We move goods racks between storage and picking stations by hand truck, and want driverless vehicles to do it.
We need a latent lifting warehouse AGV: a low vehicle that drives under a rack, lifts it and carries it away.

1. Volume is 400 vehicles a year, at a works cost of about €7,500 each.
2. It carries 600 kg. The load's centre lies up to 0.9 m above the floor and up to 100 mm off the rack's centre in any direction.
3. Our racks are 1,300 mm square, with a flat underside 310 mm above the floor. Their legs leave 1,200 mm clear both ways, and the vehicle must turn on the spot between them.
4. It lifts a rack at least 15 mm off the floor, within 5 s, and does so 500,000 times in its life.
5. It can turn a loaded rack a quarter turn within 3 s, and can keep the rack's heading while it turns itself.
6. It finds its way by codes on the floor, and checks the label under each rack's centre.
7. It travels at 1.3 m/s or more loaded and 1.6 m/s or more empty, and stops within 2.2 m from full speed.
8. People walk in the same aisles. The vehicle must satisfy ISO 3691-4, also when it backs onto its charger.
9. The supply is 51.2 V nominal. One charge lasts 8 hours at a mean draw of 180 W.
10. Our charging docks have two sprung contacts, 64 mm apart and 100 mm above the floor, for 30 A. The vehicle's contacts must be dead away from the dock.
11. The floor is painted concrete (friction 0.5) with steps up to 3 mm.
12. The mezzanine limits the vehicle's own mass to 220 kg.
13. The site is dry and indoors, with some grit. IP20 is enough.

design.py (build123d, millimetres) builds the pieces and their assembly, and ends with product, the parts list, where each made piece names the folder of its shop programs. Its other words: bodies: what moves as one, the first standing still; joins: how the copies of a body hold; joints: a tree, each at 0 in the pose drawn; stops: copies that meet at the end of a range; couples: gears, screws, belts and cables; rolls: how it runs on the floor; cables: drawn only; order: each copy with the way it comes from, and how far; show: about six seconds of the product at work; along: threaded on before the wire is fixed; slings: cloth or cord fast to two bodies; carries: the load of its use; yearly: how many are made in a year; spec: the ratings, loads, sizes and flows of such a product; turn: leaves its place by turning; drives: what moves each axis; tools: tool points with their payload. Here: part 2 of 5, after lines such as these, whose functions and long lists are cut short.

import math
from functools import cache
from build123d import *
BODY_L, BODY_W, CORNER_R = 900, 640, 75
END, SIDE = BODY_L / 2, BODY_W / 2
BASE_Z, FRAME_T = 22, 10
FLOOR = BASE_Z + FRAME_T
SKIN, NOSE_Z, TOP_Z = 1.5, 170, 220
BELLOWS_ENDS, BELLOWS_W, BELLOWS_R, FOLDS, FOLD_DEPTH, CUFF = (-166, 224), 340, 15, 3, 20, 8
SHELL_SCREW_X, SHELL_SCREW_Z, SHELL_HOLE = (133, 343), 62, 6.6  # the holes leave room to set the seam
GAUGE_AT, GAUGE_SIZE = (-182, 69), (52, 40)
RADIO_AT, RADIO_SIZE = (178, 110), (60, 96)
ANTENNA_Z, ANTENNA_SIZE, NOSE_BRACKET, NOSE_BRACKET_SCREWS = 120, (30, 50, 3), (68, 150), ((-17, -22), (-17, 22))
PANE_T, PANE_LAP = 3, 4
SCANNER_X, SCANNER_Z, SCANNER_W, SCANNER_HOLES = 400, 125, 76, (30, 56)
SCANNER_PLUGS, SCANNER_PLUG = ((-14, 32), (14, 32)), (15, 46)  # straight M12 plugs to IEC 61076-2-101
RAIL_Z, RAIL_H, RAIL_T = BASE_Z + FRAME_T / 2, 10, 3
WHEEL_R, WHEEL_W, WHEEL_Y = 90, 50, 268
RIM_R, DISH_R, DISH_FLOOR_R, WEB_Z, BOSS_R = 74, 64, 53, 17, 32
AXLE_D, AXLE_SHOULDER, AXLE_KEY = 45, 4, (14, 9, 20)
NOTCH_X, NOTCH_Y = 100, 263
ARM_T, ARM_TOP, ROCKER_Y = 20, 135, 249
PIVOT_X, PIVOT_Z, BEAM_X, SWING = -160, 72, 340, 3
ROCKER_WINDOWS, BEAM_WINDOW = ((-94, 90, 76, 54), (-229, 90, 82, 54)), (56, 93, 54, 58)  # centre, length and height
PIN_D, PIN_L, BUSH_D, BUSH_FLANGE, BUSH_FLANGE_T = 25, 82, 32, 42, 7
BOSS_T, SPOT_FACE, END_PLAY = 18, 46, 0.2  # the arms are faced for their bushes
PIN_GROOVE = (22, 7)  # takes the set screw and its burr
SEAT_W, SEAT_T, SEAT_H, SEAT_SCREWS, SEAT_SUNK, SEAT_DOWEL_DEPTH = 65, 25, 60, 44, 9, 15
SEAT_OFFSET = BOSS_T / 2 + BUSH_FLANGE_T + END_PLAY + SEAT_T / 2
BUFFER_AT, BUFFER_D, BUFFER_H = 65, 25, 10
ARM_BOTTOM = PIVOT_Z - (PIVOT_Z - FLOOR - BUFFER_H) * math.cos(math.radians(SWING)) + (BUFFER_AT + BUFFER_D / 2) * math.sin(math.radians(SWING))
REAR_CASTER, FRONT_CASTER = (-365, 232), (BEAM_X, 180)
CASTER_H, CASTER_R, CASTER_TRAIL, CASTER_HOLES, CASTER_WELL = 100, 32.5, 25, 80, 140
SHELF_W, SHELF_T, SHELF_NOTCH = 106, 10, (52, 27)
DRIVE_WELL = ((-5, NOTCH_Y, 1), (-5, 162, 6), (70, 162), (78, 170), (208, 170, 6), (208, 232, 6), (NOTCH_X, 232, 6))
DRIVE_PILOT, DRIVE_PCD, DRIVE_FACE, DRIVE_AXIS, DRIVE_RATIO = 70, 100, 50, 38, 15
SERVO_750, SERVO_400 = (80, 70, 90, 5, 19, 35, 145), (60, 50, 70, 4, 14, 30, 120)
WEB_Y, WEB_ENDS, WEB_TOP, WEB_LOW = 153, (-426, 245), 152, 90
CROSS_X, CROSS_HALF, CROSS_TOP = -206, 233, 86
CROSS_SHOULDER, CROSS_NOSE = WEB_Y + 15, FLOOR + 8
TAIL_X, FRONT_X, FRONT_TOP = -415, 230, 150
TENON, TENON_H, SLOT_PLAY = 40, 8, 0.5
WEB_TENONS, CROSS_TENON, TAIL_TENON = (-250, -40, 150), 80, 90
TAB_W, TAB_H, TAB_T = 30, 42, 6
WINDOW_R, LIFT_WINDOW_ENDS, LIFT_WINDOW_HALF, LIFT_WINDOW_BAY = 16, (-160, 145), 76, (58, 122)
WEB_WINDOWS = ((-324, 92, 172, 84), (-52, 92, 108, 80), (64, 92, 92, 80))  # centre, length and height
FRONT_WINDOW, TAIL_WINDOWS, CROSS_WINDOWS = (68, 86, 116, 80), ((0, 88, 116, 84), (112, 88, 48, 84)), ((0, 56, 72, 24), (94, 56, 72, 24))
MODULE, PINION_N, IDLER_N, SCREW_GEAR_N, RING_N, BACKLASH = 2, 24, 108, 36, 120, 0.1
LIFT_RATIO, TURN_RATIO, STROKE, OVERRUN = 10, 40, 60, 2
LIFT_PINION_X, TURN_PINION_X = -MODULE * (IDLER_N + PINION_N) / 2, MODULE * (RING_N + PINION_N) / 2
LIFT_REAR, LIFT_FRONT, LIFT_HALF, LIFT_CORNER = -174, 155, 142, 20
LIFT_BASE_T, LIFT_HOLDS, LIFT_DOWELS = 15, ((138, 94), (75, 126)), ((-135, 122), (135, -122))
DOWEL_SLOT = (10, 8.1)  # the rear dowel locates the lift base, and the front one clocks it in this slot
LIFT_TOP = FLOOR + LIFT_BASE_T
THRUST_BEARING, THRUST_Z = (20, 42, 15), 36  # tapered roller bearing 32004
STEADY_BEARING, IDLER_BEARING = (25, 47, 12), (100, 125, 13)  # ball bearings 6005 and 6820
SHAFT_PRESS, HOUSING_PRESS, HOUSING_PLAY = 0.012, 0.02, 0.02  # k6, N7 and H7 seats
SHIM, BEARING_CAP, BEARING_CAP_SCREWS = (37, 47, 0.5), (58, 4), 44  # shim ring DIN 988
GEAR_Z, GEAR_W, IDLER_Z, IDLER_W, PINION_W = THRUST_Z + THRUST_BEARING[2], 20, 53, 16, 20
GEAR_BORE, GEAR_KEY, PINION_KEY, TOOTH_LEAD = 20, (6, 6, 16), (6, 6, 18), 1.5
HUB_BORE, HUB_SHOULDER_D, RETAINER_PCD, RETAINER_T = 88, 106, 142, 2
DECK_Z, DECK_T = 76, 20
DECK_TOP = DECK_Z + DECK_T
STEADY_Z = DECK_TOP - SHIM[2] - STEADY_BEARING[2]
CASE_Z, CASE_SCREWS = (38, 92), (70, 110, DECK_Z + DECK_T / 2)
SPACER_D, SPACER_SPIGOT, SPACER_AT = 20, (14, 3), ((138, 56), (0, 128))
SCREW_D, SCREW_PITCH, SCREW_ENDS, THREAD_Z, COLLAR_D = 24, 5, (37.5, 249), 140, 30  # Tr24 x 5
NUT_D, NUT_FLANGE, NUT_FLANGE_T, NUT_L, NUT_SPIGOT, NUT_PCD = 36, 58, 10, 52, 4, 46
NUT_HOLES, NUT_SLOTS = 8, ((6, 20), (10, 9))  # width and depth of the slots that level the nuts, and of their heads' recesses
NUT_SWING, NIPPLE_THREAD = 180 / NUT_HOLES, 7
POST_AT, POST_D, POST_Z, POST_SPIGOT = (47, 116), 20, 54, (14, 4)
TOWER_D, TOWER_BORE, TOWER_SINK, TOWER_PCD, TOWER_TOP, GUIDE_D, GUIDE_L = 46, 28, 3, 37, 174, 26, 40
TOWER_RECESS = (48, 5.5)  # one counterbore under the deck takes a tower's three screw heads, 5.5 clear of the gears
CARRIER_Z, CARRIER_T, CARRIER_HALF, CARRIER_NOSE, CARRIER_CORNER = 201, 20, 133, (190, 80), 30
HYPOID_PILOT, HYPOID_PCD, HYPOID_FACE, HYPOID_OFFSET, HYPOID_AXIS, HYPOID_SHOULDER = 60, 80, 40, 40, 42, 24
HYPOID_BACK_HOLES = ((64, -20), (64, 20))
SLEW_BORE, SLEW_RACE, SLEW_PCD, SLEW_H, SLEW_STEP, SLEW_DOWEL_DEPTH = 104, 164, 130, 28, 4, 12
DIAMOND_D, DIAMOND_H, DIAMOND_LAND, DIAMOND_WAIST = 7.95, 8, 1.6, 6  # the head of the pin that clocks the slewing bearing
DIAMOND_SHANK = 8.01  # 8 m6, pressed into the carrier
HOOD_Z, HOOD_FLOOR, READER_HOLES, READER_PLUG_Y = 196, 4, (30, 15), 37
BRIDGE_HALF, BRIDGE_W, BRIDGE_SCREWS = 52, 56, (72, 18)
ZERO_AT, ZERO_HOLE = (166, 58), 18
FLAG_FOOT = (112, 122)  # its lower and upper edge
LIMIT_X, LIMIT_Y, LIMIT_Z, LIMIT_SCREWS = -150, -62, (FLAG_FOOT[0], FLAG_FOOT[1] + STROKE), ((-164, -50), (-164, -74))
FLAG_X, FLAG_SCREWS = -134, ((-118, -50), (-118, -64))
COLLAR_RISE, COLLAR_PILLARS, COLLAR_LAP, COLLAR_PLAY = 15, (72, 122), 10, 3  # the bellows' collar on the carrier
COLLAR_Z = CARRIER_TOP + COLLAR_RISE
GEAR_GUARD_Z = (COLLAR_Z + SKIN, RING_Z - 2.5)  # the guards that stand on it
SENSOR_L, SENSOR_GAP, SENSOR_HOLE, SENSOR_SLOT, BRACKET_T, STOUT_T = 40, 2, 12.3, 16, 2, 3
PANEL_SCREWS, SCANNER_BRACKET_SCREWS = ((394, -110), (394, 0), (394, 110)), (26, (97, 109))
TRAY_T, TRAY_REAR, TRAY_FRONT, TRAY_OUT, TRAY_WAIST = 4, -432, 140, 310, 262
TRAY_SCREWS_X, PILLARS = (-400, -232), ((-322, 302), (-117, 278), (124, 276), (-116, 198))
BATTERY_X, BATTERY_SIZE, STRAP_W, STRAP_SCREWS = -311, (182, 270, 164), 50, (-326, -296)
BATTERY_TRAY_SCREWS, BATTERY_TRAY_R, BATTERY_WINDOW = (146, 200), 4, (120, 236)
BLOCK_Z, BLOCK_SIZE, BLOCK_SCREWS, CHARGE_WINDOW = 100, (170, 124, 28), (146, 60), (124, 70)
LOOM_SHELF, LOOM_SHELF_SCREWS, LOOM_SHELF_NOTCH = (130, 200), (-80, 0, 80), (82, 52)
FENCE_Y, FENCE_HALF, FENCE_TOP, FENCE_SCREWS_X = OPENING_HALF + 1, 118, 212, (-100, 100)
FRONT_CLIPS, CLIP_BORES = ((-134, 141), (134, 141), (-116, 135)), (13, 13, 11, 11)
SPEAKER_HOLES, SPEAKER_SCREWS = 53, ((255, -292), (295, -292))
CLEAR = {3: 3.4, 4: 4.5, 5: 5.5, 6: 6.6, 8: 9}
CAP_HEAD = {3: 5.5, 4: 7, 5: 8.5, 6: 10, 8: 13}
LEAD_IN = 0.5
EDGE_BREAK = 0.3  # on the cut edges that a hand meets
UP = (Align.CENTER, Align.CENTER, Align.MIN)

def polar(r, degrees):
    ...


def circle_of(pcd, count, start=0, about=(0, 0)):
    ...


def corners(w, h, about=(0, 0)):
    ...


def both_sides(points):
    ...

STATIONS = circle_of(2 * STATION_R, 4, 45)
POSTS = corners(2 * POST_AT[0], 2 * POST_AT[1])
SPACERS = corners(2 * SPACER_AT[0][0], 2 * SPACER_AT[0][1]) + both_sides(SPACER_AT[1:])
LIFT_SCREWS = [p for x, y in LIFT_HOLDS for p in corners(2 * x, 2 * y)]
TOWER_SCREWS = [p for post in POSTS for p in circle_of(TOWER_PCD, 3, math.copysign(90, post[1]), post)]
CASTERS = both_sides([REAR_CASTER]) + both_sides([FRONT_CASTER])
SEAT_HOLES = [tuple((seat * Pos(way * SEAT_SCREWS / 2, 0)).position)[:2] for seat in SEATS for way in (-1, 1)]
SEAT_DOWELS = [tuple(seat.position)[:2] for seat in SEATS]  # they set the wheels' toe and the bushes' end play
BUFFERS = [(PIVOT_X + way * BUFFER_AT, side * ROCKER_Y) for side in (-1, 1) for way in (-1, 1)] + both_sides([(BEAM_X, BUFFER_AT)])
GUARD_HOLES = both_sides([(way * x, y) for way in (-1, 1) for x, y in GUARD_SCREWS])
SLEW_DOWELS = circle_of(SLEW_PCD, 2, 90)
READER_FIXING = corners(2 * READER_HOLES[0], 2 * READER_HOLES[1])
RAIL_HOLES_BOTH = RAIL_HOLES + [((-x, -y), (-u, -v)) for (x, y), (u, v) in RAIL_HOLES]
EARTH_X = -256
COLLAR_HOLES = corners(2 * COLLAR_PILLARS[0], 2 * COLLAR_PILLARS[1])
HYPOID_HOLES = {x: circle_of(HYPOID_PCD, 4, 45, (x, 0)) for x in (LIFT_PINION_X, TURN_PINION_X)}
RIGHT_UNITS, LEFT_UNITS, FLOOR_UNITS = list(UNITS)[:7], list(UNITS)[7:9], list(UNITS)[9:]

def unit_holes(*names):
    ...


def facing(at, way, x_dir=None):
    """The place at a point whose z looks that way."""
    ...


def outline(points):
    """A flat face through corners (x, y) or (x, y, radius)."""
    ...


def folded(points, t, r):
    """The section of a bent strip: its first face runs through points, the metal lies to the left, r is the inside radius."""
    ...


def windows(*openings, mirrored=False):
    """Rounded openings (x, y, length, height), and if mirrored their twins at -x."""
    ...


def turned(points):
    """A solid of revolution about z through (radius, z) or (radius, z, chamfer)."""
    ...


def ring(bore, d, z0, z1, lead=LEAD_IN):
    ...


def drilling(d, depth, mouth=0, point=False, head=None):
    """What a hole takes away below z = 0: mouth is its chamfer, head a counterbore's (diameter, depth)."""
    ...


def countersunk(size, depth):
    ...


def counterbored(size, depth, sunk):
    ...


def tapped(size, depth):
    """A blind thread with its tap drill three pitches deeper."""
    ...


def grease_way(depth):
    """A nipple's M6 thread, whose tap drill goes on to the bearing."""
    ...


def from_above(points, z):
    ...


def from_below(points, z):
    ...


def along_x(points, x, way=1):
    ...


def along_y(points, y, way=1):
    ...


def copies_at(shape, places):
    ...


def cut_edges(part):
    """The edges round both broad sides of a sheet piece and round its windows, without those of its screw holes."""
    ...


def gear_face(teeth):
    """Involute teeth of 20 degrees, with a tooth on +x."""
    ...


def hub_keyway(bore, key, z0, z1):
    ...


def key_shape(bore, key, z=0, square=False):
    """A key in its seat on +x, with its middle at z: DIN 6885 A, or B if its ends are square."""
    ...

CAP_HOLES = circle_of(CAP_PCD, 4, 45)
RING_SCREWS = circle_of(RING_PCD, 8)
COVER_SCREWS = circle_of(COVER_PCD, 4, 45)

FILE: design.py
@cache
def make_scanner():
    """Laser scanner: a square body, the conical window and its cap, four M3 threads below, and its two plugs screwed on behind."""
    plug_r, plug_l = SCANNER_PLUG[0] / 2, SCANNER_PLUG[1]
    with BuildPart() as scanner:
        with BuildSketch():
            RectangleRounded(SCANNER_W, SCANNER_W, 10)
        extrude(amount=50)
        fillet(scanner.edges().group_by(Axis.Z)[-1], 3)
        add(turned([(0, 50), (27, 50), (27, 53), (32, 76), (34, 76), (34, 86, 1.5), (0, 86)]))
        add(copies_at(turned([(0, -1), (6, -1), (6, 2), (plug_r, 2, LEAD_IN), (plug_r, plug_l - 12), (4, plug_l), (0, plug_l)]), along_x(SCANNER_PLUGS, -SCANNER_W / 2, -1)))
        add(copies_at(drilling(3, 7), from_below(corners(*SCANNER_HOLES), 0)), mode=Mode.SUBTRACT)
    return scanner.part



def slot_plan(along_x, places):
    with BuildSketch(mode=Mode.PRIVATE) as slots:
        with Locations(*places):
            Rectangle(TENON + SLOT_PLAY, FRAME_T + SLOT_PLAY, rotation=0 if along_x else 90)
    return slots.sketch


BASE_M5 = both_sides(PILLARS) + list(PANEL_SCREWS) + list(SPEAKER_SCREWS)
# The gauge's and the antenna's brackets stand just behind the wall and the radio pane.
NOSE_BRACKETS = [Pos(END - SKIN - 2, GAUGE_AT[0]), Pos(END - SKIN - PANE_T - ANTENNA_SIZE[2] - 1, RADIO_AT[0])]
NOSE_BRACKET_HOLES = [tuple((place * Pos(*p)).position)[:2] for place in NOSE_BRACKETS for p in NOSE_BRACKET_SCREWS]
BASE_M4 = unit_holes(*FLOOR_UNITS) + corners(*BATTERY_TRAY_SCREWS, (BATTERY_X, 0)) + NOSE_BRACKET_HOLES
RAIL_PLACES = [facing((x, y, RAIL_Z), (u, v, 0)) for (x, y), (u, v) in RAIL_HOLES_BOTH]
BASE_CLAMPS, BASE_CLAMP_HOLE = corners(500, 400), 9  # the router holds the plate by these holes
EARTH_PLACE = facing((EARTH_X, -SIDE, RAIL_Z), (0, -1, 0))


@cache
def make_base_plate(edge_break=EDGE_BREAK):
    left = [(-END, SIDE, CORNER_R), (-NOTCH_X, SIDE, 1), (-NOTCH_X, NOTCH_Y, 6), *DRIVE_WELL, (NOTCH_X, SIDE, 1), (END, SIDE, CORNER_R)]
    (rear, front), half, (bay_x, bay_y) = LIFT_WINDOW_ENDS, LIFT_WINDOW_HALF, LIFT_WINDOW_BAY
    window = [(x, y, WINDOW_R) for x, y in ((rear, half), (-bay_x, half), (-bay_x, bay_y), (bay_x, bay_y), (bay_x, half), (front, half))]
    with BuildPart() as base:
        with BuildSketch(Plane.XY.offset(BASE_Z)):
            add(outline(left + [(p[0], -p[1], *p[2:]) for p in left[::-1]]))
            add(outline(window + [(x, -y, r) for x, y, r in window[::-1]]), mode=Mode.SUBTRACT)
            with Locations(*CASTERS):
                Circle(CASTER_WELL / 2, mode=Mode.SUBTRACT)
            with Locations((BATTERY_X, 0)):
                RectangleRounded(*BATTERY_WINDOW, 20, mode=Mode.SUBTRACT)
            add(slot_plan(True, both_sides([(x, WEB_Y) for x in WEB_TENONS])), mode=Mode.SUBTRACT)
            add(slot_plan(False, both_sides([(CROSS_X, CROSS_TENON), (FRONT_X, CROSS_TENON), (TAIL_X, TAIL_TENON)])), mode=Mode.SUBTRACT)
        extrude(amount=FRAME_T)
        if edge_break:
            chamfer(cut_edges(base.part), edge_break)
        for d, points in ((BASE_CLAMP_HOLE, BASE_CLAMPS), (8, SEAT_HOLES + SEAT_DOWELS + list(LIFT_DOWELS)), (6, BUFFERS), (5, BASE_M5), (4, BASE_M4)):
            add(copies_at(drilling(d, FRAME_T, edge_break), from_below(points, BASE_Z)), mode=Mode.SUBTRACT)
        add(copies_at(countersunk(8, FRAME_T), from_below(LIFT_SCREWS, BASE_Z)) + copies_at(countersunk(5, FRAME_T), from_below(GUARD_HOLES, BASE_Z)), mode=Mode.SUBTRACT)
        add(copies_at(tapped(3, 9), RAIL_PLACES) + [EARTH_PLACE * (tapped(5, 9) + drilling(5, 1, edge_break))], mode=Mode.SUBTRACT)  # the M5 is the earthing point
    return base.part


def tenons(places):
    with BuildSketch(mode=Mode.PRIVATE) as row:
        with Locations(*[(x, FLOOR) for x in places]):
            Rectangle(TENON, TENON_H, align=(Align.CENTER, Align.MAX))
    return row.sketch


LAP_Z = (FLOOR + CROSS_TOP) / 2
WEB_SCREWS = TRAY_SCREWS_X + STRAP_SCREWS + FENCE_SCREWS_X


@cache
def make_frame_web():
    """Drawn flat: x along the vehicle, y up. The dips pass the lift and turn motors; the windows save weight."""
    rear, front = WEB_ENDS
    with BuildPart() as web:
        with BuildSketch():
            add(outline([(rear, FLOOR), (front, FLOOR), (front, WEB_LOW, 5), (TRAY_FRONT, WEB_LOW, 15), (TRAY_FRONT, WEB_TOP, 3), (-124, WEB_TOP, 3), (-124, WEB_LOW, 6), (-220, WEB_LOW, 6), (-220, WEB_TOP, 3), (rear, WEB_TOP)]))
            add(tenons(WEB_TENONS))
            add(windows(*WEB_WINDOWS), mode=Mode.SUBTRACT)
            with Locations((CROSS_X, LAP_Z)):
                Rectangle(FRAME_T + SLOT_PLAY, LAP_Z, align=(Align.CENTER, Align.MAX), mode=Mode.SUBTRACT)
        extrude(amount=FRAME_T)
        add(copies_at(tapped(5, 11), [facing((x, WEB_TOP, FRAME_T / 2), (0, 1, 0)) for x in WEB_SCREWS]), mode=Mode.SUBTRACT)
    return web.part


@cache
def make_cross_member():
    """Its ends run out behind the rockers' seats and taper to low noses, round which the weld is carried."""
    with BuildPart() as member:
        with BuildSketch():
            add(outline([(-CROSS_HALF, FLOOR), (CROSS_HALF, FLOOR), (CROSS_HALF, CROSS_NOSE), (CROSS_SHOULDER, CROSS_TOP), (-CROSS_SHOULDER, CROSS_TOP), (-CROSS_HALF, CROSS_NOSE)]))
            add(tenons((-CROSS_TENON, CROSS_TENON)))
            add(windows(*CROSS_WINDOWS, mirrored=True), mode=Mode.SUBTRACT)
            with Locations((-WEB_Y, LAP_Z), (WEB_Y, LAP_Z)):
                Rectangle(FRAME_T + SLOT_PLAY, CROSS_TOP, align=(Align.CENTER, Align.MIN), mode=Mode.SUBTRACT)
        extrude(amount=FRAME_T)
    return member.part


FRONT_EDGE_HOLES = [facing((y, FRONT_TOP, FRAME_T / 2), (0, 1, 0)) for y in LOOM_SHELF_SCREWS]


@cache
def make_front_member():
    """It ends at the webs, so that the wheel motors can be drawn forward off their gearboxes, and carries the cable shelf."""
    half = WEB_Y - FRAME_T / 2
    with BuildPart() as member:
        with BuildSketch():
            add(outline([(-half, FLOOR), (half, FLOOR), (half, FRONT_TOP, 5), (-half, FRONT_TOP, 5)]))
            add(tenons((-CROSS_TENON, CROSS_TENON)))
            add(windows(FRONT_WINDOW, mirrored=True), mode=Mode.SUBTRACT)
            with Locations(*FRONT_CLIPS):
                Circle(4 / 2, mode=Mode.SUBTRACT)
        extrude(amount=FRAME_T)
        add(copies_at(tapped(4, 10), FRONT_EDGE_HOLES), mode=Mode.SUBTRACT)
    return member.part


BLOCK_HOLES = corners(*BLOCK_SCREWS, (0, BLOCK_Z))


@cache
def make_tail_plate():
    half = WEB_Y - FRAME_T / 2
    with BuildPart() as tail:
        with BuildSketch():
            add(outline([(-half, FLOOR), (half, FLOOR), (half, WEB_TOP - 8), (-half, WEB_TOP - 8)]))
            add(tenons((-TAIL_TENON, TAIL_TENON)))
            add(windows(*TAIL_WINDOWS, mirrored=True), mode=Mode.SUBTRACT)
            with Locations(*BLOCK_HOLES):
                Circle(5 / 2, mode=Mode.SUBTRACT)
        extrude(amount=FRAME_T)
    return tail.part


@cache
def make_shell_tab():
    with BuildPart() as tab:
        with BuildSketch():
            add(outline([(-TAB_W / 2, 0), (TAB_W / 2, 0), (TAB_W / 2, TAB_H, 8), (-TAB_W / 2, TAB_H, 8)]))
            with Locations((0, SHELL_SCREW_Z - FLOOR)):
                Circle(5 / 2, mode=Mode.SUBTRACT)
        extrude(amount=TAB_T)
    return tab.part


# ---------------------------------------------------------------- suspension

SHELF_TOP = CASTER_H + SHELF_T
DRIVE_HOLES = circle_of(DRIVE_PCD, 4, 45, (0, WHEEL_R))


def bored_through(d, t):
    """A fitting bore with a lead-in at both mouths, from z = 0 down."""
    return turned([(0, 0), (d / 2 + LEAD_IN, 0), (d / 2, -LEAD_IN), (d / 2, LEAD_IN - t), (d / 2 + LEAD_IN, -t), (0, -t)])


SPOT_DEPTH = (ARM_T - BOSS_T) / 2


def pivot_eye(x):
    """What an arm loses for its bushes: the bore, and a spot face on each side."""
    at = [(x, PIVOT_Z)]
    return [Pos(x, PIVOT_Z, ARM_T - SPOT_DEPTH) * bored_through(BUSH_D, BOSS_T), *copies_at(drilling(SPOT_FACE, SPOT_DEPTH), from_above(at, ARM_T) + from_below(at, 0))]


@cache
def make_rocker():
    """Drawn flat: x along the vehicle, y up; one piece serves both sides."""
    tail, knee = REAR_CASTER[0] - SHELF_W / 2 + 8, REAR_CASTER[0] + CASTER_WELL / 2
    with BuildPart() as rocker:
        with BuildSketch():
            add(outline([(48, ARM_BOTTOM, 10), (48, ARM_TOP, 10), (knee, ARM_TOP), (tail, ARM_TOP - 9, 5), (tail, SHELF_TOP), (knee, SHELF_TOP, 8), (knee + 8, ARM_BOTTOM, 6)]))
            with Locations(*DRIVE_HOLES):
                Circle(CLEAR[8] / 2, mode=Mode.SUBTRACT)
            add(windows(*ROCKER_WINDOWS), mode=Mode.SUBTRACT)
        extrude(amount=ARM_T)
        add([Pos(0, WHEEL_R, ARM_T) * bored_through(DRIVE_PILOT, ARM_T), *pivot_eye(PIVOT_X)], mode=Mode.SUBTRACT)
    return rocker.part


@cache
def make_front_beam():
    """Drawn flat: x across the vehicle, y up."""
    tip, knee = FRONT_CASTER[1] + SHELF_W / 2 - 8, FRONT_CASTER[1] - CASTER_WELL / 2
    half = [(knee - 12, ARM_BOTTOM, 6), (knee, SHELF_TOP, 8), (tip, SHELF_TOP), (tip, ARM_TOP - 9, 5), (knee, ARM_TOP + 5)]
    with BuildPart() as beam:
        with BuildSketch():
            add(outline(half + [(-p[0], *p[1:]) for p in half[::-1]]))
            add(windows(BEAM_WINDOW, mirrored=True), mode=Mode.SUBTRACT)
        extrude(amount=ARM_T)
        add(pivot_eye(0), mode=Mode.SUBTRACT)
    return beam.part


@cache
def make_caster_shelf():
    """Its arm runs along x, and both sides are notched between the screws."""
    with BuildPart() as shelf:
        with BuildSketch():
            RectangleRounded(SHELF_W, SHELF_W, 8)
            add(windows(*[(0, side * SHELF_W / 2, SHELF_NOTCH[0], 2 * SHELF_NOTCH[1]) for side in (-1, 1)]), mode=Mode.SUBTRACT)
            with Locations(*corners(CASTER_HOLES, CASTER_HOLES)):
                Circle(8 / 2, mode=Mode.SUBTRACT)
        extrude(amount=SHELF_T)
    return shelf.part


@cache
def make_pivot_seat():
    axis = PIVOT_Z - FLOOR
    with BuildPart() as seat:
        Box(SEAT_W, SEAT_T, SEAT_H, align=UP)
        add(facing((0, SEAT_T / 2, axis), (0, 1, 0)) * bored_through(PIN_D, SEAT_T), mode=Mode.SUBTRACT)
        add(copies_at(counterbored(8, SEAT_H, SEAT_SUNK), from_above([(-SEAT_SCREWS / 2, 0), (SEAT_SCREWS / 2, 0)], SEAT_H)), mode=Mode.SUBTRACT)
        add([Pos(0, 0, SEAT_H) * drilling(6, SEAT_H - axis), Rot(180, 0, 0) * drilling(8.03, SEAT_DOWEL_DEPTH, LEAD_IN, point=True)], mode=Mode.SUBTRACT)
    return seat.part


PIN_GROOVES = [(z - PIN_GROOVE[1] / 2, z + PIN_GROOVE[1] / 2) for z in (-SEAT_T / 2, -SEAT_T / 2 - 2 * SEAT_OFFSET)]
PIN_HEAD, PIN_MIDDLE = 4, -SEAT_T / 2 - SEAT_OFFSET
PIN_CROSS_HOLE = facing((0, PIN_D / 2, PIN_MIDDLE), (0, 1, 0))


@cache
def make_pivot_pin():
    """25 g6; its head lies on z = 0. Grease goes from the head into the gap between the two bushes."""
    with BuildPart() as pin:
        add(turned([(0, -PIN_L), (PIN_D / 2 - 0.01, -PIN_L, 1), (PIN_D / 2 - 0.01, -2), (PIN_D / 2 - 0.4, -2), (PIN_D / 2 - 0.4, 0), (15, 0), (15, PIN_HEAD, LEAD_IN), (0, PIN_HEAD)]))
        add([ring(PIN_GROOVE[0], PIN_D, *ends, 0) for ends in PIN_GROOVES], mode=Mode.SUBTRACT)
        add([Pos(0, 0, PIN_HEAD) * grease_way(PIN_HEAD - PIN_MIDDLE + 2), PIN_CROSS_HOLE * drilling(3, PIN_D / 2)], mode=Mode.SUBTRACT)
    return pin.part


@cache
def make_pivot_bush():
    bore, d, length = PIN_D / 2 + 0.03, BUSH_D / 2 + 0.025, BOSS_T / 2 - 0.5
    with BuildPart() as bush:
        add(turned([(bore, -length, 0.3), (d, -length, LEAD_IN), (d, 0), (BUSH_FLANGE / 2, 0), (BUSH_FLANGE / 2, BUSH_FLANGE_T, 0.3), (bore, BUSH_FLANGE_T, LEAD_IN)]))
    return bush.part


@cache
def make_buffer():
    with BuildPart() as buffer:
        add(turned([(0, -8), (3, -8, LEAD_IN), (3, 0), (BUFFER_D / 2, 0), (BUFFER_D / 2, BUFFER_H), (0, BUFFER_H)]))
    return buffer.part


def kingpin(play=0):
    return turned([(0, 78 - play), (15 + play, 78 - play), (15 + play, 84 - play), (28 + play, 84 - play), (28 + play, 92 + play), (0, 92 + play)])


@cache
def make_caster_plate():
    """The casters' plate and fork are drawn about the swivel's axis, with the floor at z = 0, and their wheels about the axle."""
    with BuildPart() as plate:
        with BuildSketch(Plane.XY.offset(CASTER_H - 6)):
            RectangleRounded(100, 100, 10)
            with Locations(*corners(CASTER_HOLES, CASTER_HOLES)):
                Circle(CLEAR[8] / 2, mode=Mode.SUBTRACT)
        extrude(amount=6)
        add(ring(0, 70, 80, CASTER_H - 5, 1))
        add(kingpin(0.04), mode=Mode.SUBTRACT)
    return plate.part


@cache
def make_caster_fork():
    with BuildPart() as fork:
        add([ring(0, 66, 71, 79.9, 1), kingpin()])
        with BuildSketch(Plane.XZ):
            add(outline([(-30, 72), (-CASTER_TRAIL - 14, CASTER_R - 14, 12), (-CASTER_TRAIL + 12, CASTER_R - 14, 12), (28, 72)]))
            with Locations((-CASTER_TRAIL, CASTER_R)):
                Circle(7.53, mode=Mode.SUBTRACT)
        extrude(amount=6.9, both=True)
    return fork.part


@cache
def make_caster_wheels():
    half = [(7.5, 7), (CASTER_R, 7, 2), (CASTER_R, 29, 2), (22, 29), (21, 26), (10, 26), (10, 29), (0, 29)]
    with BuildPart() as wheels:
        add(turned([(p[0], -p[1], *p[2:]) for p in half[::-1]] + half))
    return wheels.part


# ---------------------------------------------------------------- bought motors and gearboxes

def rotor_outline(size, play=0):
    square, _, _, _, shaft, length, body = size
    core = square * 0.28 + 10 * play
    return turned([(0, 12 - body - play), (6 + play, 12 - body - play), (6 + play, -0.55 * body - play), (core, -0.55 * body - play), (core, -18 + play), (shaft / 2 + play, -18 + play), (shaft / 2 + play, length, LEAD_IN), (0, length)])


MOTOR_PLUGS = ((38, 16, 26, 19), (16, 14, 13, 7))  # angled plugs for power with brake, and encoder: from the tail, diameter, height, cable's height


def servo(size):
    """Flange on z = 0, then stator, brake and encoder cap."""
    square, pilot, pcd, screw, _, _, body = size
    with BuildPart() as motor:
        with BuildSketch():
            RectangleRounded(square, square, 4)
            with Locations(*circle_of(pcd, 4, 45)):
                Circle(CLEAR[screw] / 2, mode=Mode.SUBTRACT)
        extrude(amount=-8)
        for z0, z1, less in ((-8, -0.6 * body, 0), (-0.6 * body, 30 - body, 1), (30 - body, -body, 3)):
            with BuildSketch(Plane.XY.offset(z0)):
                Rectangle(square - less, square - less)
                with Locations(*circle_of(pcd + 14, 4, 45)):
                    Circle(CAP_HEAD[screw] / 2 + 9, mode=Mode.SUBTRACT)
            extrude(amount=z1 - z0)
        add(ring(0, pilot - 0.02, -1, 3))
        add([facing((0, square / 2, at - body), (0, 1, 0)) * ring(0, d, -3, h) for at, d, h, _ in MOTOR_PLUGS])
        add(rotor_outline(size, 0.04), mode=Mode.SUBTRACT)
    return motor.part


def shaft_key(size, play=0):
    with BuildPart(mode=Mode.PRIVATE) as key:
        with Locations((0, 0, 10 - 100 * play)):
            Box(size[4] / 2 + 2.2 + 10 * play, 5 + play, size[5] - 12 + 200 * play, align=(Align.MIN, Align.CENTER, Align.MIN))
    return key.part


def servo_rotor(size):
    with BuildPart() as rotor:
        add([rotor_outline(size), shaft_key(size)])
    return rotor.part


def input_outline(reach, play=0):
    return turned([(0, 9 - play), (15 + play, 9 - play), (15 + play, 14 - play), (19 + play, 14 - play), (19 + play, 22 + play), (15 + play, 22 + play), (15 + play, reach + play), (0, reach + play)])


def gearbox_input(size, reach):
    """The first pinion of a gearbox, keyed on the motor's shaft; in the motor's coordinates."""
    with BuildPart() as sleeve:
        add(input_outline(reach))
        add([ring(0, size[4] + 0.02, 0, size[5] + 1, 0), shaft_key(size, 0.02)], mode=Mode.SUBTRACT)
    return sleeve.part


def motor_seat(size, reach, place):
    """What a gearbox leaves free for its motor: pilot, input shaft and four threads."""
    rooms = [ring(0, size[1], 0, 3.5, 0), ring(0, 26, 0, 10, 0), input_outline(reach, 0.04), *[Pos(x, y) * ring(0, size[3], 0, 11, 0) for x, y in circle_of(size[2], 4, 45)]]
    return [place * room for room in rooms]


DRIVE_MOTOR = facing((DRIVE_FACE, 0, -DRIVE_AXIS), (-1, 0, 0), (0, 0, 1))
HYPOID_MOTOR = facing((HYPOID_OFFSET, HYPOID_FACE, -HYPOID_AXIS), (0, -1, 0), (-1, 0, 0))
DRIVE_REACH, HYPOID_REACH = 45, 60
AXLE_START = WHEEL_Y - AXLE_SHOULDER - (ROCKER_Y - ARM_T / 2)
AXLE_END = AXLE_START + AXLE_SHOULDER + WEB_Z - 0.5
AXLE_KEY_Z = (AXLE_START + AXLE_END) / 2


def drive_carrier(play=0):
    return turned([(0, -22 - play), (30 + play, -22 - play), (30 + play, -6 + play), (26 + play, -6 + play), (26 + play, AXLE_START), (0, AXLE_START)])


@cache
def make_drive_gearbox():
    """Mounting face on z = 0, output along +z, motor on +x."""
    with BuildPart() as box:
        with BuildSketch():
            add(outline([(-45, -45, 5), (DRIVE_FACE, -45, 3), (DRIVE_FACE, 45, 3), (-45, 45, 5)]))
        extrude(amount=-2 * DRIVE_AXIS)
        add(ring(0, DRIVE_PILOT - 0.03, -1, ARM_T - 1, 1))
        add(drive_carrier(0.04), mode=Mode.SUBTRACT)
        for room in motor_seat(SERVO_750, DRIVE_REACH, DRIVE_MOTOR):
            add(room, mode=Mode.SUBTRACT)
        add(copies_at(drilling(8, 12), from_above(circle_of(DRIVE_PCD, 4, 45), 0)), mode=Mode.SUBTRACT)
    return box.part


@cache
def make_drive_shaft():
    with BuildPart() as shaft:
        add([drive_carrier(), turned([(0, AXLE_START), (AXLE_D / 2, AXLE_START), (AXLE_D / 2, AXLE_END, LEAD_IN), (0, AXLE_END)])])
        seat = key_shape(AXLE_D, (*AXLE_KEY[:2], AXLE_END - AXLE_START + AXLE_KEY[0]), AXLE_KEY_Z)  # open at the end, where the cap holds the key
        add([seat, *copies_at(drilling(8, 17), from_above(CAP_HOLES, AXLE_END))], mode=Mode.SUBTRACT)
    return shaft.part


def hypoid_wheel(play=0):
    return turned([(0, -60 - play), (20 + play, -60 - play), (24 + play, -52), (24 + play, -26 + play), (12.5 + play, -26 + play), (12.5 + play, HYPOID_SHOULDER), (0, HYPOID_SHOULDER)])


def hypoid_back(size):
    """Two M4 threads in the face away from the output."""
    return from_below(HYPOID_BACK_HOLES, -HYPOID_AXIS - size[0] / 2)


def hypoid_gearbox(size):
    """Mounting face on z = 0, output along +z, motor on +y."""
    far = HYPOID_OFFSET + size[0] / 2
    with BuildPart() as box:
        with BuildSketch():
            add(outline([(-40, -40, 10), (far, -40, 10), (far, HYPOID_FACE, 1), (-40, HYPOID_FACE, 10)]))
        extrude(amount=-HYPOID_AXIS - size[0] / 2)
        add(ring(0, HYPOID_PILOT - 0.03, -1, 5))
        add(hypoid_wheel(0.04), mode=Mode.SUBTRACT)
        for room in motor_seat(size, HYPOID_REACH, HYPOID_MOTOR):
            add(room, mode=Mode.SUBTRACT)
        add(copies_at(drilling(6, 14), from_above(circle_of(HYPOID_PCD, 4, 45), 0)) + copies_at(drilling(4, 8), hypoid_back(size)), mode=Mode.SUBTRACT)
    return box.part


HYPOID_END = HYPOID_SHOULDER + PINION_W - 0.5
PINION_KEY_Z = HYPOID_SHOULDER + 0.5 + PINION_KEY[2] / 2


@cache
def make_hypoid_shaft():
    with BuildPart() as shaft:
        add([hypoid_wheel(), turned([(0, HYPOID_SHOULDER), (GEAR_BORE / 2, HYPOID_SHOULDER), (GEAR_BORE / 2, HYPOID_END, LEAD_IN), (0, HYPOID_END)])])
        seat = key_shape(GEAR_BORE, (*PINION_KEY[:2], PINION_W + PINION_KEY[0]), PINION_KEY_Z + 0.5)  # open at the end, where the washer holds the key
        add([seat, Pos(0, 0, HYPOID_END) * drilling(6, 14)], mode=Mode.SUBTRACT)
    return shaft.part


def bearing_rings(size):
    bore, outside, width = size
    race, mid = (bore + 0.32 * (outside - bore)) / 2, width / 2
    return [turned([(d / 2, 0, 0.3), (r, 0, 0.3), (r, mid - 1.5), (r - 1.5, mid), (r, mid + 1.5), (r, width, 0.3), (d / 2, width, 0.3)]) for d, r in ((bore, race), (outside, race + 0.04))]


def tapered_rings(size):
    bore, outside, width = size
    cone = turned([(bore / 2, 1, 0.3), (14, 1), (17, width - 3), (17, width), (bore / 2, width, 0.3)])
    cup = turned([(14.03, 0), (outside / 2, 0, 0.3), (outside / 2, width - 3, 0.3), (17.03, width - 3), (14.03, 1)])
    return cone, cup


# ---------------------------------------------------------------- lift and turn

def spur_gear(teeth, width, bore, lead=0):
    """lead: a chamfer on the teeth's ends, by which they find their way into the mesh."""
    with BuildPart(mode=Mode.PRIVATE) as gear:
        extrude(gear_face(teeth), width)
        if lead:
            add(ring(0, MODULE * (teeth + 2) + 2, 0, width, lead + 1), mode=Mode.INTERSECT)
        add([Pos(0, 0, width) * bored_through(bore, width)], mode=Mode.SUBTRACT)
        add(hub_keyway(GEAR_BORE, GEAR_KEY, 0, width), mode=Mode.SUBTRACT)
    return gear.part


@cache
def make_pinion():
    return spur_gear(PINION_N, PINION_W, GEAR_BORE + 0.02, TOOTH_LEAD)


@cache
def make_screw_gear():
    return spur_gear(SCREW_GEAR_N, GEAR_W, GEAR_BORE + 0.03)


RETAINER_SCREWS = circle_of(RETAINER_PCD, 6)
IDLER_LIP = IDLER_BEARING[1] - 7

@cache
def make_idler():
    with BuildPart() as idler:
        extrude(gear_face(IDLER_N), IDLER_W)
        add(from_below([(0, 0)], 0)[0] * drilling(IDLER_BEARING[1] - HOUSING_PRESS, IDLER_BEARING[2], LEAD_IN), mode=Mode.SUBTRACT)
        add([ring(0, IDLER_LIP, 0, IDLER_W, 0), *copies_at(drilling(4, IDLER_W), from_below(RETAINER_SCREWS, 0))], mode=Mode.SUBTRACT)
    return idler.part


@cache
def make_idler_retainer():
    with BuildPart() as retainer:
        with BuildSketch():
            Circle(RETAINER_PCD / 2 + 7)
            Circle(IDLER_LIP / 2, mode=Mode.SUBTRACT)
            with Locations(*RETAINER_SCREWS):
                Circle(CLEAR[4] / 2, mode=Mode.SUBTRACT)
        extrude(amount=RETAINER_T)
    return retainer.part


@cache
def make_idler_hub():
    """Hollow for the floor reader's view; it centres the deck on the lift base. z = 0 lies on the lift base."""
    seat, shoulder, top = IDLER_BEARING[0] / 2, IDLER_Z - LIFT_TOP, DECK_Z - LIFT_TOP + 8
    with BuildPart() as hub:
        add(turned([(HUB_BORE / 2, -8, LEAD_IN), (seat - 0.02, -8, LEAD_IN), (seat - 0.02, 0), (HUB_SHOULDER_D / 2, 0), (HUB_SHOULDER_D / 2, shoulder),
                    (seat - 0.01, shoulder), (seat - 0.01, top, 1), (HUB_BORE / 2, top, LEAD_IN)]))
    return hub.part


SLEEVE_Z = IDLER_Z + IDLER_BEARING[2]


@cache
def make_idler_sleeve():
    with BuildPart() as sleeve:
        add(ring(IDLER_BEARING[0] + 0.1, HUB_SHOULDER_D + 1, 0, DECK_Z - SLEEVE_Z, 0.3))
    return sleeve.part


@cache
def make_lift_screw():
    """Heights are those in the vehicle."""
    foot, top = SCREW_ENDS
    collar, toe, seat = GEAR_Z + GEAR_W, (GEAR_BORE + SHAFT_PRESS) / 2, (STEADY_BEARING[0] + SHAFT_PRESS) / 2
    with BuildPart() as screw:
        add(turned([(0, foot), (toe, foot, LEAD_IN), (toe, collar), (COLLAR_D / 2, collar), (COLLAR_D / 2, STEADY_Z), (seat, STEADY_Z), (seat, DECK_TOP), (SCREW_D / 2, DECK_TOP + 2),
                    (SCREW_D / 2, THREAD_Z - 10), (9, THREAD_Z - 10), (9, THREAD_Z), (SCREW_D / 2, THREAD_Z), (SCREW_D / 2, top, 2.8), (0, top)]))
        add(key_shape(GEAR_BORE, GEAR_KEY, GEAR_Z + GEAR_W / 2), mode=Mode.SUBTRACT)
    return screw.part


NUT_NIPPLE = Rot(0, 0, NUT_SWING) * facing((NUT_FLANGE / 2, 0, -NUT_FLANGE_T / 2), (1, 0, 0), (0, 1, 0))


@cache
def make_lift_nut():
    """The flange's top face, which carries, lies on z = 0. Its tap, Tr24 x 5 7H to ISO 2904, cuts the root to 24.5, clear of the screw's crest."""
    top, foot = NUT_SPIGOT - 0.5, NUT_SPIGOT - 0.5 - NUT_L
    with BuildPart() as nut:
        add(turned([(SCREW_D / 2, foot), (NUT_D / 2, foot, 1), (NUT_D / 2, -NUT_FLANGE_T), (NUT_FLANGE / 2, -NUT_FLANGE_T, LEAD_IN), (NUT_FLANGE / 2, 0, LEAD_IN), (NUT_D / 2 - 0.1, 0),
                    (NUT_D / 2 - 0.1, top, LEAD_IN), (SCREW_D / 2, top)]))
        add([*copies_at(drilling(5, NUT_FLANGE_T), from_above(circle_of(NUT_PCD, NUT_HOLES), 0)), NUT_NIPPLE * grease_way(NUT_FLANGE / 2)], mode=Mode.SUBTRACT)
    return nut.part


@cache
def make_spacer():
    d, h = SPACER_SPIGOT
    length = DECK_Z - LIFT_TOP
    with BuildPart() as spacer:
        add(turned([(CLEAR[8] / 2, -h), (d / 2 - 0.02, -h, LEAD_IN), (d / 2 - 0.02, 0), (SPACER_D / 2, 0), (SPACER_D / 2, length), (d / 2 - 0.02, length), (d / 2 - 0.02, length + h, LEAD_IN), (CLEAR[8] / 2, length + h)]))
    return spacer.part


SPIGOT_SINK, RELIEF_SINK = SPACER_SPIGOT[1] + 0.5, 4
THRUST_SINK, THRUST_RELIEF, PINION_RELIEF, NUT_RELIEF = LIFT_TOP - THRUST_Z, 36, 32, 28  # the thrust relief is the 32004's housing abutment, which clears its cage
SPACER_SUNK, HYPOID_SUNK, NUT_SUNK, POST_SUNK = 8, 7, NUT_SLOTS[1][1], 9
DECK_NIPPLES, CARRIER_CLAMPS = corners(176, 124), corners(156, 80)  # the mill holds the plates by these holes; the nipples stand over the idler's teeth
LIFT_OUTLINE = [(x, y, LIFT_CORNER) for x, y in ((LIFT_REAR, -LIFT_HALF), (LIFT_FRONT, -LIFT_HALF), (LIFT_FRONT, LIFT_HALF), (LIFT_REAR, LIFT_HALF))]
DOWEL_LINE = math.degrees(math.atan2(LIFT_DOWELS[1][1] - LIFT_DOWELS[0][1], LIFT_DOWELS[1][0] - LIFT_DOWELS[0][0]))


@cache
def make_lift_base(slotted=True):
    with BuildPart() as base:
        extrude(outline(LIFT_OUTLINE), LIFT_BASE_T)
        add(Pos(0, 0, LIFT_BASE_T) * bored_through(IDLER_BEARING[0], LIFT_BASE_T), mode=Mode.SUBTRACT)
        for d, depth, mouth, points in ((THRUST_BEARING[1] + HOUSING_PLAY, THRUST_SINK, LEAD_IN, STATIONS), (THRUST_RELIEF, LIFT_BASE_T, 0, STATIONS),
                                        (PINION_RELIEF, RELIEF_SINK, 0, [(LIFT_PINION_X, 0)]), (SPACER_SPIGOT[0], SPIGOT_SINK, LEAD_IN, SPACERS), (8, LIFT_BASE_T, 0, SPACERS + LIFT_SCREWS),
                                        (8.03, LIFT_BASE_T, 0, LIFT_DOWELS[:1])):
            add(copies_at(drilling(d, depth, mouth), from_above(points, LIFT_BASE_T)), mode=Mode.SUBTRACT)
        if slotted:
            with BuildSketch():
                with Locations(LIFT_DOWELS[1]):
                    SlotOverall(*DOWEL_SLOT, rotation=DOWEL_LINE)
            extrude(amount=LIFT_BASE_T, mode=Mode.SUBTRACT)
    return base.part


BRIDGE_HOLES = corners(2 * BRIDGE_SCREWS[0], 2 * BRIDGE_SCREWS[1])
CAP_SCREWS = [p for station in STATIONS for p in corners(BEARING_CAP_SCREWS, BEARING_CAP_SCREWS, station)]
# The idler's hub centres the deck and one spacer clocks it; the other five have room.
DECK_SPIGOTS = ((SPACER_SPIGOT[0] + 0.05, SPACERS[-1:]), (SPACER_SPIGOT[0] + 1, SPACERS[:-1]))
CASE_REACH = (LIFT_FRONT - LIFT_REAR) / 2
CASES = [Pos(LIFT_FRONT - CASE_REACH) * Rot(0, 0, angle) for angle in (0, 180)]


def band_holes(reach, half, screws, out=0):
    """The screws of a band round the +x half of a plate: two in its end and one in each side."""
    x, y, z = screws
    return along_x([(-y, z), (y, z)], reach + out) + along_y([(x, z)], -half - out, -1) + along_y([(x, z)], half + out)


def band(path, r, heights, holes=()):
    """A strip that lies round a plate's edge, whose corners run clockwise."""
    with BuildPart(mode=Mode.PRIVATE) as part:
        extrude(Plane.XY.offset(heights[0]) * folded(path, SKIN, r), heights[1] - heights[0])
        for hole in copies_at(drilling(CLEAR[4], SKIN), holes):
            add(hole, mode=Mode.SUBTRACT)
    return part.part


CASE_HOLES = band_holes(CASE_REACH, LIFT_HALF, CASE_SCREWS, SKIN)
DECK_EDGE_HOLES = [Pos(0, 0, -DECK_Z) * case * hole for case in CASES for hole in band_holes(CASE_REACH, LIFT_HALF, CASE_SCREWS)]


@cache
def make_gear_case():
    """Two of them close the gap between lift base and deck, which keeps the grease in and the grit out."""
    return band([(0.25, LIFT_HALF), (CASE_REACH, LIFT_HALF), (CASE_REACH, -LIFT_HALF), (0.25, -LIFT_HALF)], LIFT_CORNER, CASE_Z, CASE_HOLES)


@cache
def make_lift_deck():
    with BuildPart() as deck:
        extrude(outline(LIFT_OUTLINE), DECK_T)
        for hole, points in ((drilling(TOWER_D, TOWER_SINK, LEAD_IN), POSTS), (drilling(TOWER_BORE, DECK_T), POSTS), (drilling(CLEAR[5], DECK_T), TOWER_SCREWS),
                             (drilling(6, DECK_T), DECK_NIPPLES), (counterbored(8, DECK_T, SPACER_SUNK), SPACERS), (drilling(STEADY_BEARING[1] + HOUSING_PLAY, DECK_T, LEAD_IN), STATIONS),
                             (tapped(4, 10), BRIDGE_HOLES + list(LIMIT_SCREWS) + CAP_SCREWS), (drilling(HYPOID_PILOT, DECK_T, LEAD_IN), [(LIFT_PINION_X, 0)])):
            add(copies_at(hole, from_above(points, DECK_T)), mode=Mode.SUBTRACT)
        for hole, points in ((drilling(IDLER_BEARING[0], DECK_T, LEAD_IN), [(0, 0)]), *[(drilling(d, SPIGOT_SINK, LEAD_IN), points) for d, points in DECK_SPIGOTS],
                             (counterbored(6, DECK_T, HYPOID_SUNK), HYPOID_HOLES[LIFT_PINION_X]), (drilling(*TOWER_RECESS), POSTS)):
            add(copies_at(hole, from_below(points, 0)), mode=Mode.SUBTRACT)
        add(copies_at(tapped(4, 8), DECK_EDGE_HOLES), mode=Mode.SUBTRACT)
    return deck.part


@cache
def make_bearing_cap():
    """Holds a screw down in its tapered bearing, through the ball bearing and a shim that is chosen to leave no float."""
    side, t = BEARING_CAP
    with BuildPart() as cap:
        with BuildSketch():
            RectangleRounded(side, side, 6)
            Circle(SCREW_D / 2 + 2, mode=Mode.SUBTRACT)
            with Locations(*corners(BEARING_CAP_SCREWS, BEARING_CAP_SCREWS)):
                Circle(CLEAR[4] / 2, mode=Mode.SUBTRACT)
        extrude(amount=t)
    return cap.part


TOWER_Z = DECK_TOP - TOWER_SINK
TOWER_H = TOWER_TOP - TOWER_Z
TOWER_STOP = POST_Z + STROKE + OVERRUN - TOWER_Z
TOWER_HOLES = circle_of(TOWER_PCD, 3, 90)


@cache
def make_guide_tower():
    """The ledge inside it ends the way up, and the lift base the way down."""
    land = POST_D / 2 + 1
    with BuildPart() as tower:
        add(turned([(TOWER_BORE / 2, 0, LEAD_IN), (TOWER_D / 2 - 0.02, 0, LEAD_IN), (TOWER_D / 2 - 0.02, TOWER_H, 1), (GUIDE_D / 2, TOWER_H, LEAD_IN), (GUIDE_D / 2, TOWER_H - GUIDE_L), (land, TOWER_H - GUIDE_L),
                    (land, TOWER_STOP), (TOWER_BORE / 2, TOWER_STOP)]))
        add(copies_at(tapped(5, 15), from_below(TOWER_HOLES, 0)), mode=Mode.SUBTRACT)
    return tower.part


@cache
def make_guide_bush():
    with BuildPart() as bush:
        add(ring(POST_D + 0.1, GUIDE_D + 0.06, 0, GUIDE_L))
    return bush.part


POST_L = CARRIER_Z - POST_Z


@cache
def make_guide_post():
    d, h = POST_SPIGOT[0] - 0.04, POST_SPIGOT[1] - 0.5
    with BuildPart() as post:
        add(turned([(0, 0), (POST_D / 2, 0, 1), (POST_D / 2, POST_L, LEAD_IN), (d / 2, POST_L), (d / 2, POST_L + h, LEAD_IN), (0, POST_L + h)]))
        add([Pos(0, 0, POST_L + h) * tapped(8, 20), Rot(180, 0, 0) * tapped(6, 14)], mode=Mode.SUBTRACT)
    return post.part


WASHER_D, WASHER_T = 26, 5


@cache
def make_end_washer():
    """Holds a pinion on its shaft, and is the guide posts' stop."""
    with BuildPart() as washer:
        add(ring(0, WASHER_D, 0, WASHER_T, 0.3))
        add(Pos(0, 0, WASHER_T) * countersunk(6, WASHER_T), mode=Mode.SUBTRACT)
    return washer.part


SLEW_SCREWS = circle_of(SLEW_PCD, 8, 22.5)
CARRIER_LEFT = [(-CARRIER_HALF, CARRIER_HALF), (sum(CARRIER_NOSE) - CARRIER_HALF, CARRIER_HALF), CARRIER_NOSE]
CARRIER_EDGE = CARRIER_LEFT + [(x, -y) for x, y in CARRIER_LEFT[::-1]]


def nut_slots(width, depth):
    """Four arcs about a nut, from z = 0 down; with the nut's eight holes they take it at any angle."""
    with BuildPart(mode=Mode.PRIVATE) as slots:
        with BuildSketch():
            for k in range(4):
                SlotArc(Edge.make_three_point_arc(*[polar(NUT_PCD / 2, 90 * k + way * NUT_SWING) for way in (-1, 0, 1)]), width)
        extrude(amount=-depth)
    return slots.part


@cache
def make_carrier(slotted=True):
    with BuildPart() as carrier:
        with BuildSketch():
            add(outline([(*p, CARRIER_CORNER) for p in CARRIER_EDGE]))
            Circle(SLEW_BORE / 2, mode=Mode.SUBTRACT)
        extrude(amount=CARRIER_T)
        for hole, points in ((drilling(8, CARRIER_T), SLEW_SCREWS), (drilling(8, SLEW_DOWEL_DEPTH, LEAD_IN, point=True), SLEW_DOWELS), (drilling(12, CARRIER_T), [ZERO_AT]),
                             (drilling(CLEAR[6], CARRIER_T), CARRIER_CLAMPS), (tapped(4, 10), COLLAR_HOLES), *[(nut_slots(*size), STATIONS) for size in NUT_SLOTS if slotted],
                             (counterbored(8, CARRIER_T, POST_SUNK), POSTS), (counterbored(6, CARRIER_T, HYPOID_SUNK), HYPOID_HOLES[TURN_PINION_X])):
            add(copies_at(hole, from_above(points, CARRIER_T)), mode=Mode.SUBTRACT)
        for hole, points in ((drilling(NUT_RELIEF, CARRIER_T), STATIONS), (drilling(NUT_D, NUT_SPIGOT, LEAD_IN), STATIONS), (drilling(*POST_SPIGOT, LEAD_IN), POSTS),
                             (drilling(HYPOID_PILOT, CARRIER_T, LEAD_IN), [(TURN_PINION_X, 0)]), (tapped(4, 9), FLAG_SCREWS)):
            add(copies_at(hole, from_below(points, 0)), mode=Mode.SUBTRACT)
    return carrier.part


@cache
def make_diamond_pin():
    """A round dowel locates the slewing bearing and this pin clocks it. Its two lands lie across the line between them, so their distance may be 0.18 off."""
    r, land = DIAMOND_D / 2, DIAMOND_LAND / 2
    flank = math.sqrt(r * r - land * land)
    half = [(0, -DIAMOND_WAIST / 2), (flank, -land), (r + 1, 0), (flank, land)]
    with BuildPart() as pin:
        add(turned([(0, 0), (r, 0), (r, DIAMOND_H, 1), (0, DIAMOND_H)]))
        extrude(outline(half + [(-x, -y) for x, y in half]), DIAMOND_H, mode=Mode.INTERSECT)
        add(turned([(0, -SLEW_DOWEL_DEPTH), (DIAMOND_SHANK / 2, -SLEW_DOWEL_DEPTH, 0.8), (DIAMOND_SHANK / 2, 0), (0, 0)]))
    return pin.part


def raceway(play=0):
    mid, r = (SLEW_H + SLEW_STEP) / 2, SLEW_RACE / 2
    return turned([(r - 1, mid - 7 - play), (r + 6 + play, mid), (r - 1, mid + 7 + play)])


@cache
def make_slewing_inner_ring():
    with BuildPart() as inner:
        add([ring(SLEW_BORE, SLEW_RACE, 0, SLEW_H), raceway()])
        for hole, points in ((counterbored(8, SLEW_H, 9), SLEW_SCREWS), (drilling(8.02, SLEW_H), SLEW_DOWELS), (drilling(3, 7), COVER_SCREWS)):
            add(copies_at(hole, from_above(points, SLEW_H)), mode=Mode.SUBTRACT)
    return inner.part


@cache
def make_slewing_gear_ring():
    top = SLEW_STEP + SLEW_H
    with BuildPart() as outer:
        extrude(Plane.XY.offset(SLEW_STEP) * gear_face(RING_N), SLEW_H - 4)
        add(ring(0, 228, SLEW_H - 1, top))
        add(Pos(0, 0, top) * drilling(SLEW_RACE + 2, top, LEAD_IN), mode=Mode.SUBTRACT)
        add([raceway(0.05), *copies_at(drilling(8, 18), from_above(RING_SCREWS, top))], mode=Mode.SUBTRACT)
    return outer.part


# ---------------------------------------------------------------- brackets, trays and charging contacts

def strip(points, t, y0, y1, r=None):
    """A bent strip from y0 to y1, whose section in x and z is as for folded()."""
    with BuildPart(mode=Mode.PRIVATE) as part:
        extrude(Plane.XZ.offset(-y1) * folded(points, t, r or t), y1 - y0)
    return part.part


BRIDGE_T = 3


@cache
def make_reader_bridge():
    half, toe, under = BRIDGE_HALF - BRIDGE_T, BRIDGE_SCREWS[0] + 9, HOOD_Z - BRIDGE_T
    with BuildPart() as bridge:
        add(strip([(-toe, DECK_TOP), (-half, DECK_TOP), (-half, under), (half, under), (half, DECK_TOP), (toe, DECK_TOP)], BRIDGE_T, -BRIDGE_W / 2, BRIDGE_W / 2))
        add(copies_at(drilling(CLEAR[4], BRIDGE_T), from_below(BRIDGE_HOLES, DECK_TOP)) + copies_at(drilling(3, BRIDGE_T), from_above(READER_FIXING, HOOD_Z)), mode=Mode.SUBTRACT)
    return bridge.part


@cache
def make_limit_bracket():
    """The switches are set in slots to trip at both ends of the stroke, before the stops meet."""
    with BuildPart() as bracket:
        add(strip([(LIFT_REAR + 2, DECK_TOP), (LIMIT_X + BRACKET_T, DECK_TOP), (LIMIT_X + BRACKET_T, LIMIT_Z[1] + 13)], BRACKET_T, LIMIT_Y - 19, LIMIT_Y + 19))
        with BuildSketch(Plane.YZ.offset(LIMIT_X)):
            with Locations(*[(LIMIT_Y, z) for z in LIMIT_Z]):
                SlotOverall(SENSOR_SLOT, SENSOR_HOLE, rotation=90)
        extrude(amount=BRACKET_T, mode=Mode.SUBTRACT)
        add(copies_at(drilling(CLEAR[4], BRACKET_T), from_below(LIMIT_SCREWS, DECK_TOP)), mode=Mode.SUBTRACT)
    return bracket.part


@cache
def make_lift_flag():
    """Only its foot is wide enough to stand before the two limit switches."""
    with BuildPart() as flag:
        add(strip([(FLAG_X + 24, CARRIER_Z), (FLAG_X, CARRIER_Z), (FLAG_X, FLAG_FOOT[0])], BRACKET_T, LIMIT_Y - 9, LIMIT_Y + 19))
        with BuildSketch(Plane.YZ.offset(FLAG_X)):
            add(outline([(LIMIT_Y - 10, FLAG_FOOT[1]), (LIMIT_Y + 9, FLAG_FOOT[1], 3), (LIMIT_Y + 9, CARRIER_Z - 11, 3), (LIMIT_Y - 10, CARRIER_Z - 11)]))
        extrude(amount=BRACKET_T, mode=Mode.SUBTRACT)
        add(copies_at(drilling(CLEAR[4], BRACKET_T), from_above(FLAG_SCREWS, CARRIER_Z)), mode=Mode.SUBTRACT)
    return flag.part


@cache
def make_pinion_guard():
    """With the ring guard it closes the gap between collar and plate frame all round: ring gear, pinion and the screws' ends turn inside."""
    return band([(0.25, CARRIER_HALF), *CARRIER_EDGE[1:-1], (0.25, -CARRIER_HALF)], CARRIER_CORNER, GEAR_GUARD_Z)


@cache
def make_ring_guard():
    return band([(-0.25, -CARRIER_HALF), CARRIER_EDGE[-1], CARRIER_EDGE[0], (-0.25, CARRIER_HALF)], CARRIER_CORNER, GEAR_GUARD_Z)


def bellows_plan(out):
    """The bellows' inside, grown by out all round."""
    rear, front = BELLOWS_ENDS
    with BuildSketch(mode=Mode.PRIVATE) as plan:
        with Locations(((rear + front) / 2, 0)):
            RectangleRounded(front - rear + 2 * out, BELLOWS_W + 2 * out, BELLOWS_R + out)
    return plan.sketch


@cache
def make_bellows_collar():
    """Roofs the carrier and the turn motor and holds the bellows' upper cuff. The plate frame's arms turn 15.5 above it."""
    with BuildPart() as collar:
        with BuildSketch(Plane.XY.offset(COLLAR_Z)):
            add(bellows_plan(COLLAR_LAP))
            SlotCenterPoint((TURN_PINION_X / 2, 0), (TURN_PINION_X, 0), MODULE * (PINION_N + 2) + 2 * COLLAR_PLAY, mode=Mode.SUBTRACT)
            for d, points in ((MODULE * (RING_N + 2), [(0, 0)]), (SCREW_D, STATIONS), (12, [ZERO_AT])):
                with Locations(*points):
                    Circle(d / 2 + COLLAR_PLAY, mode=Mode.SUBTRACT)
            with Locations(*COLLAR_HOLES):
                Circle(CLEAR[4] / 2, mode=Mode.SUBTRACT)
        extrude(amount=SKIN)
    return collar.part
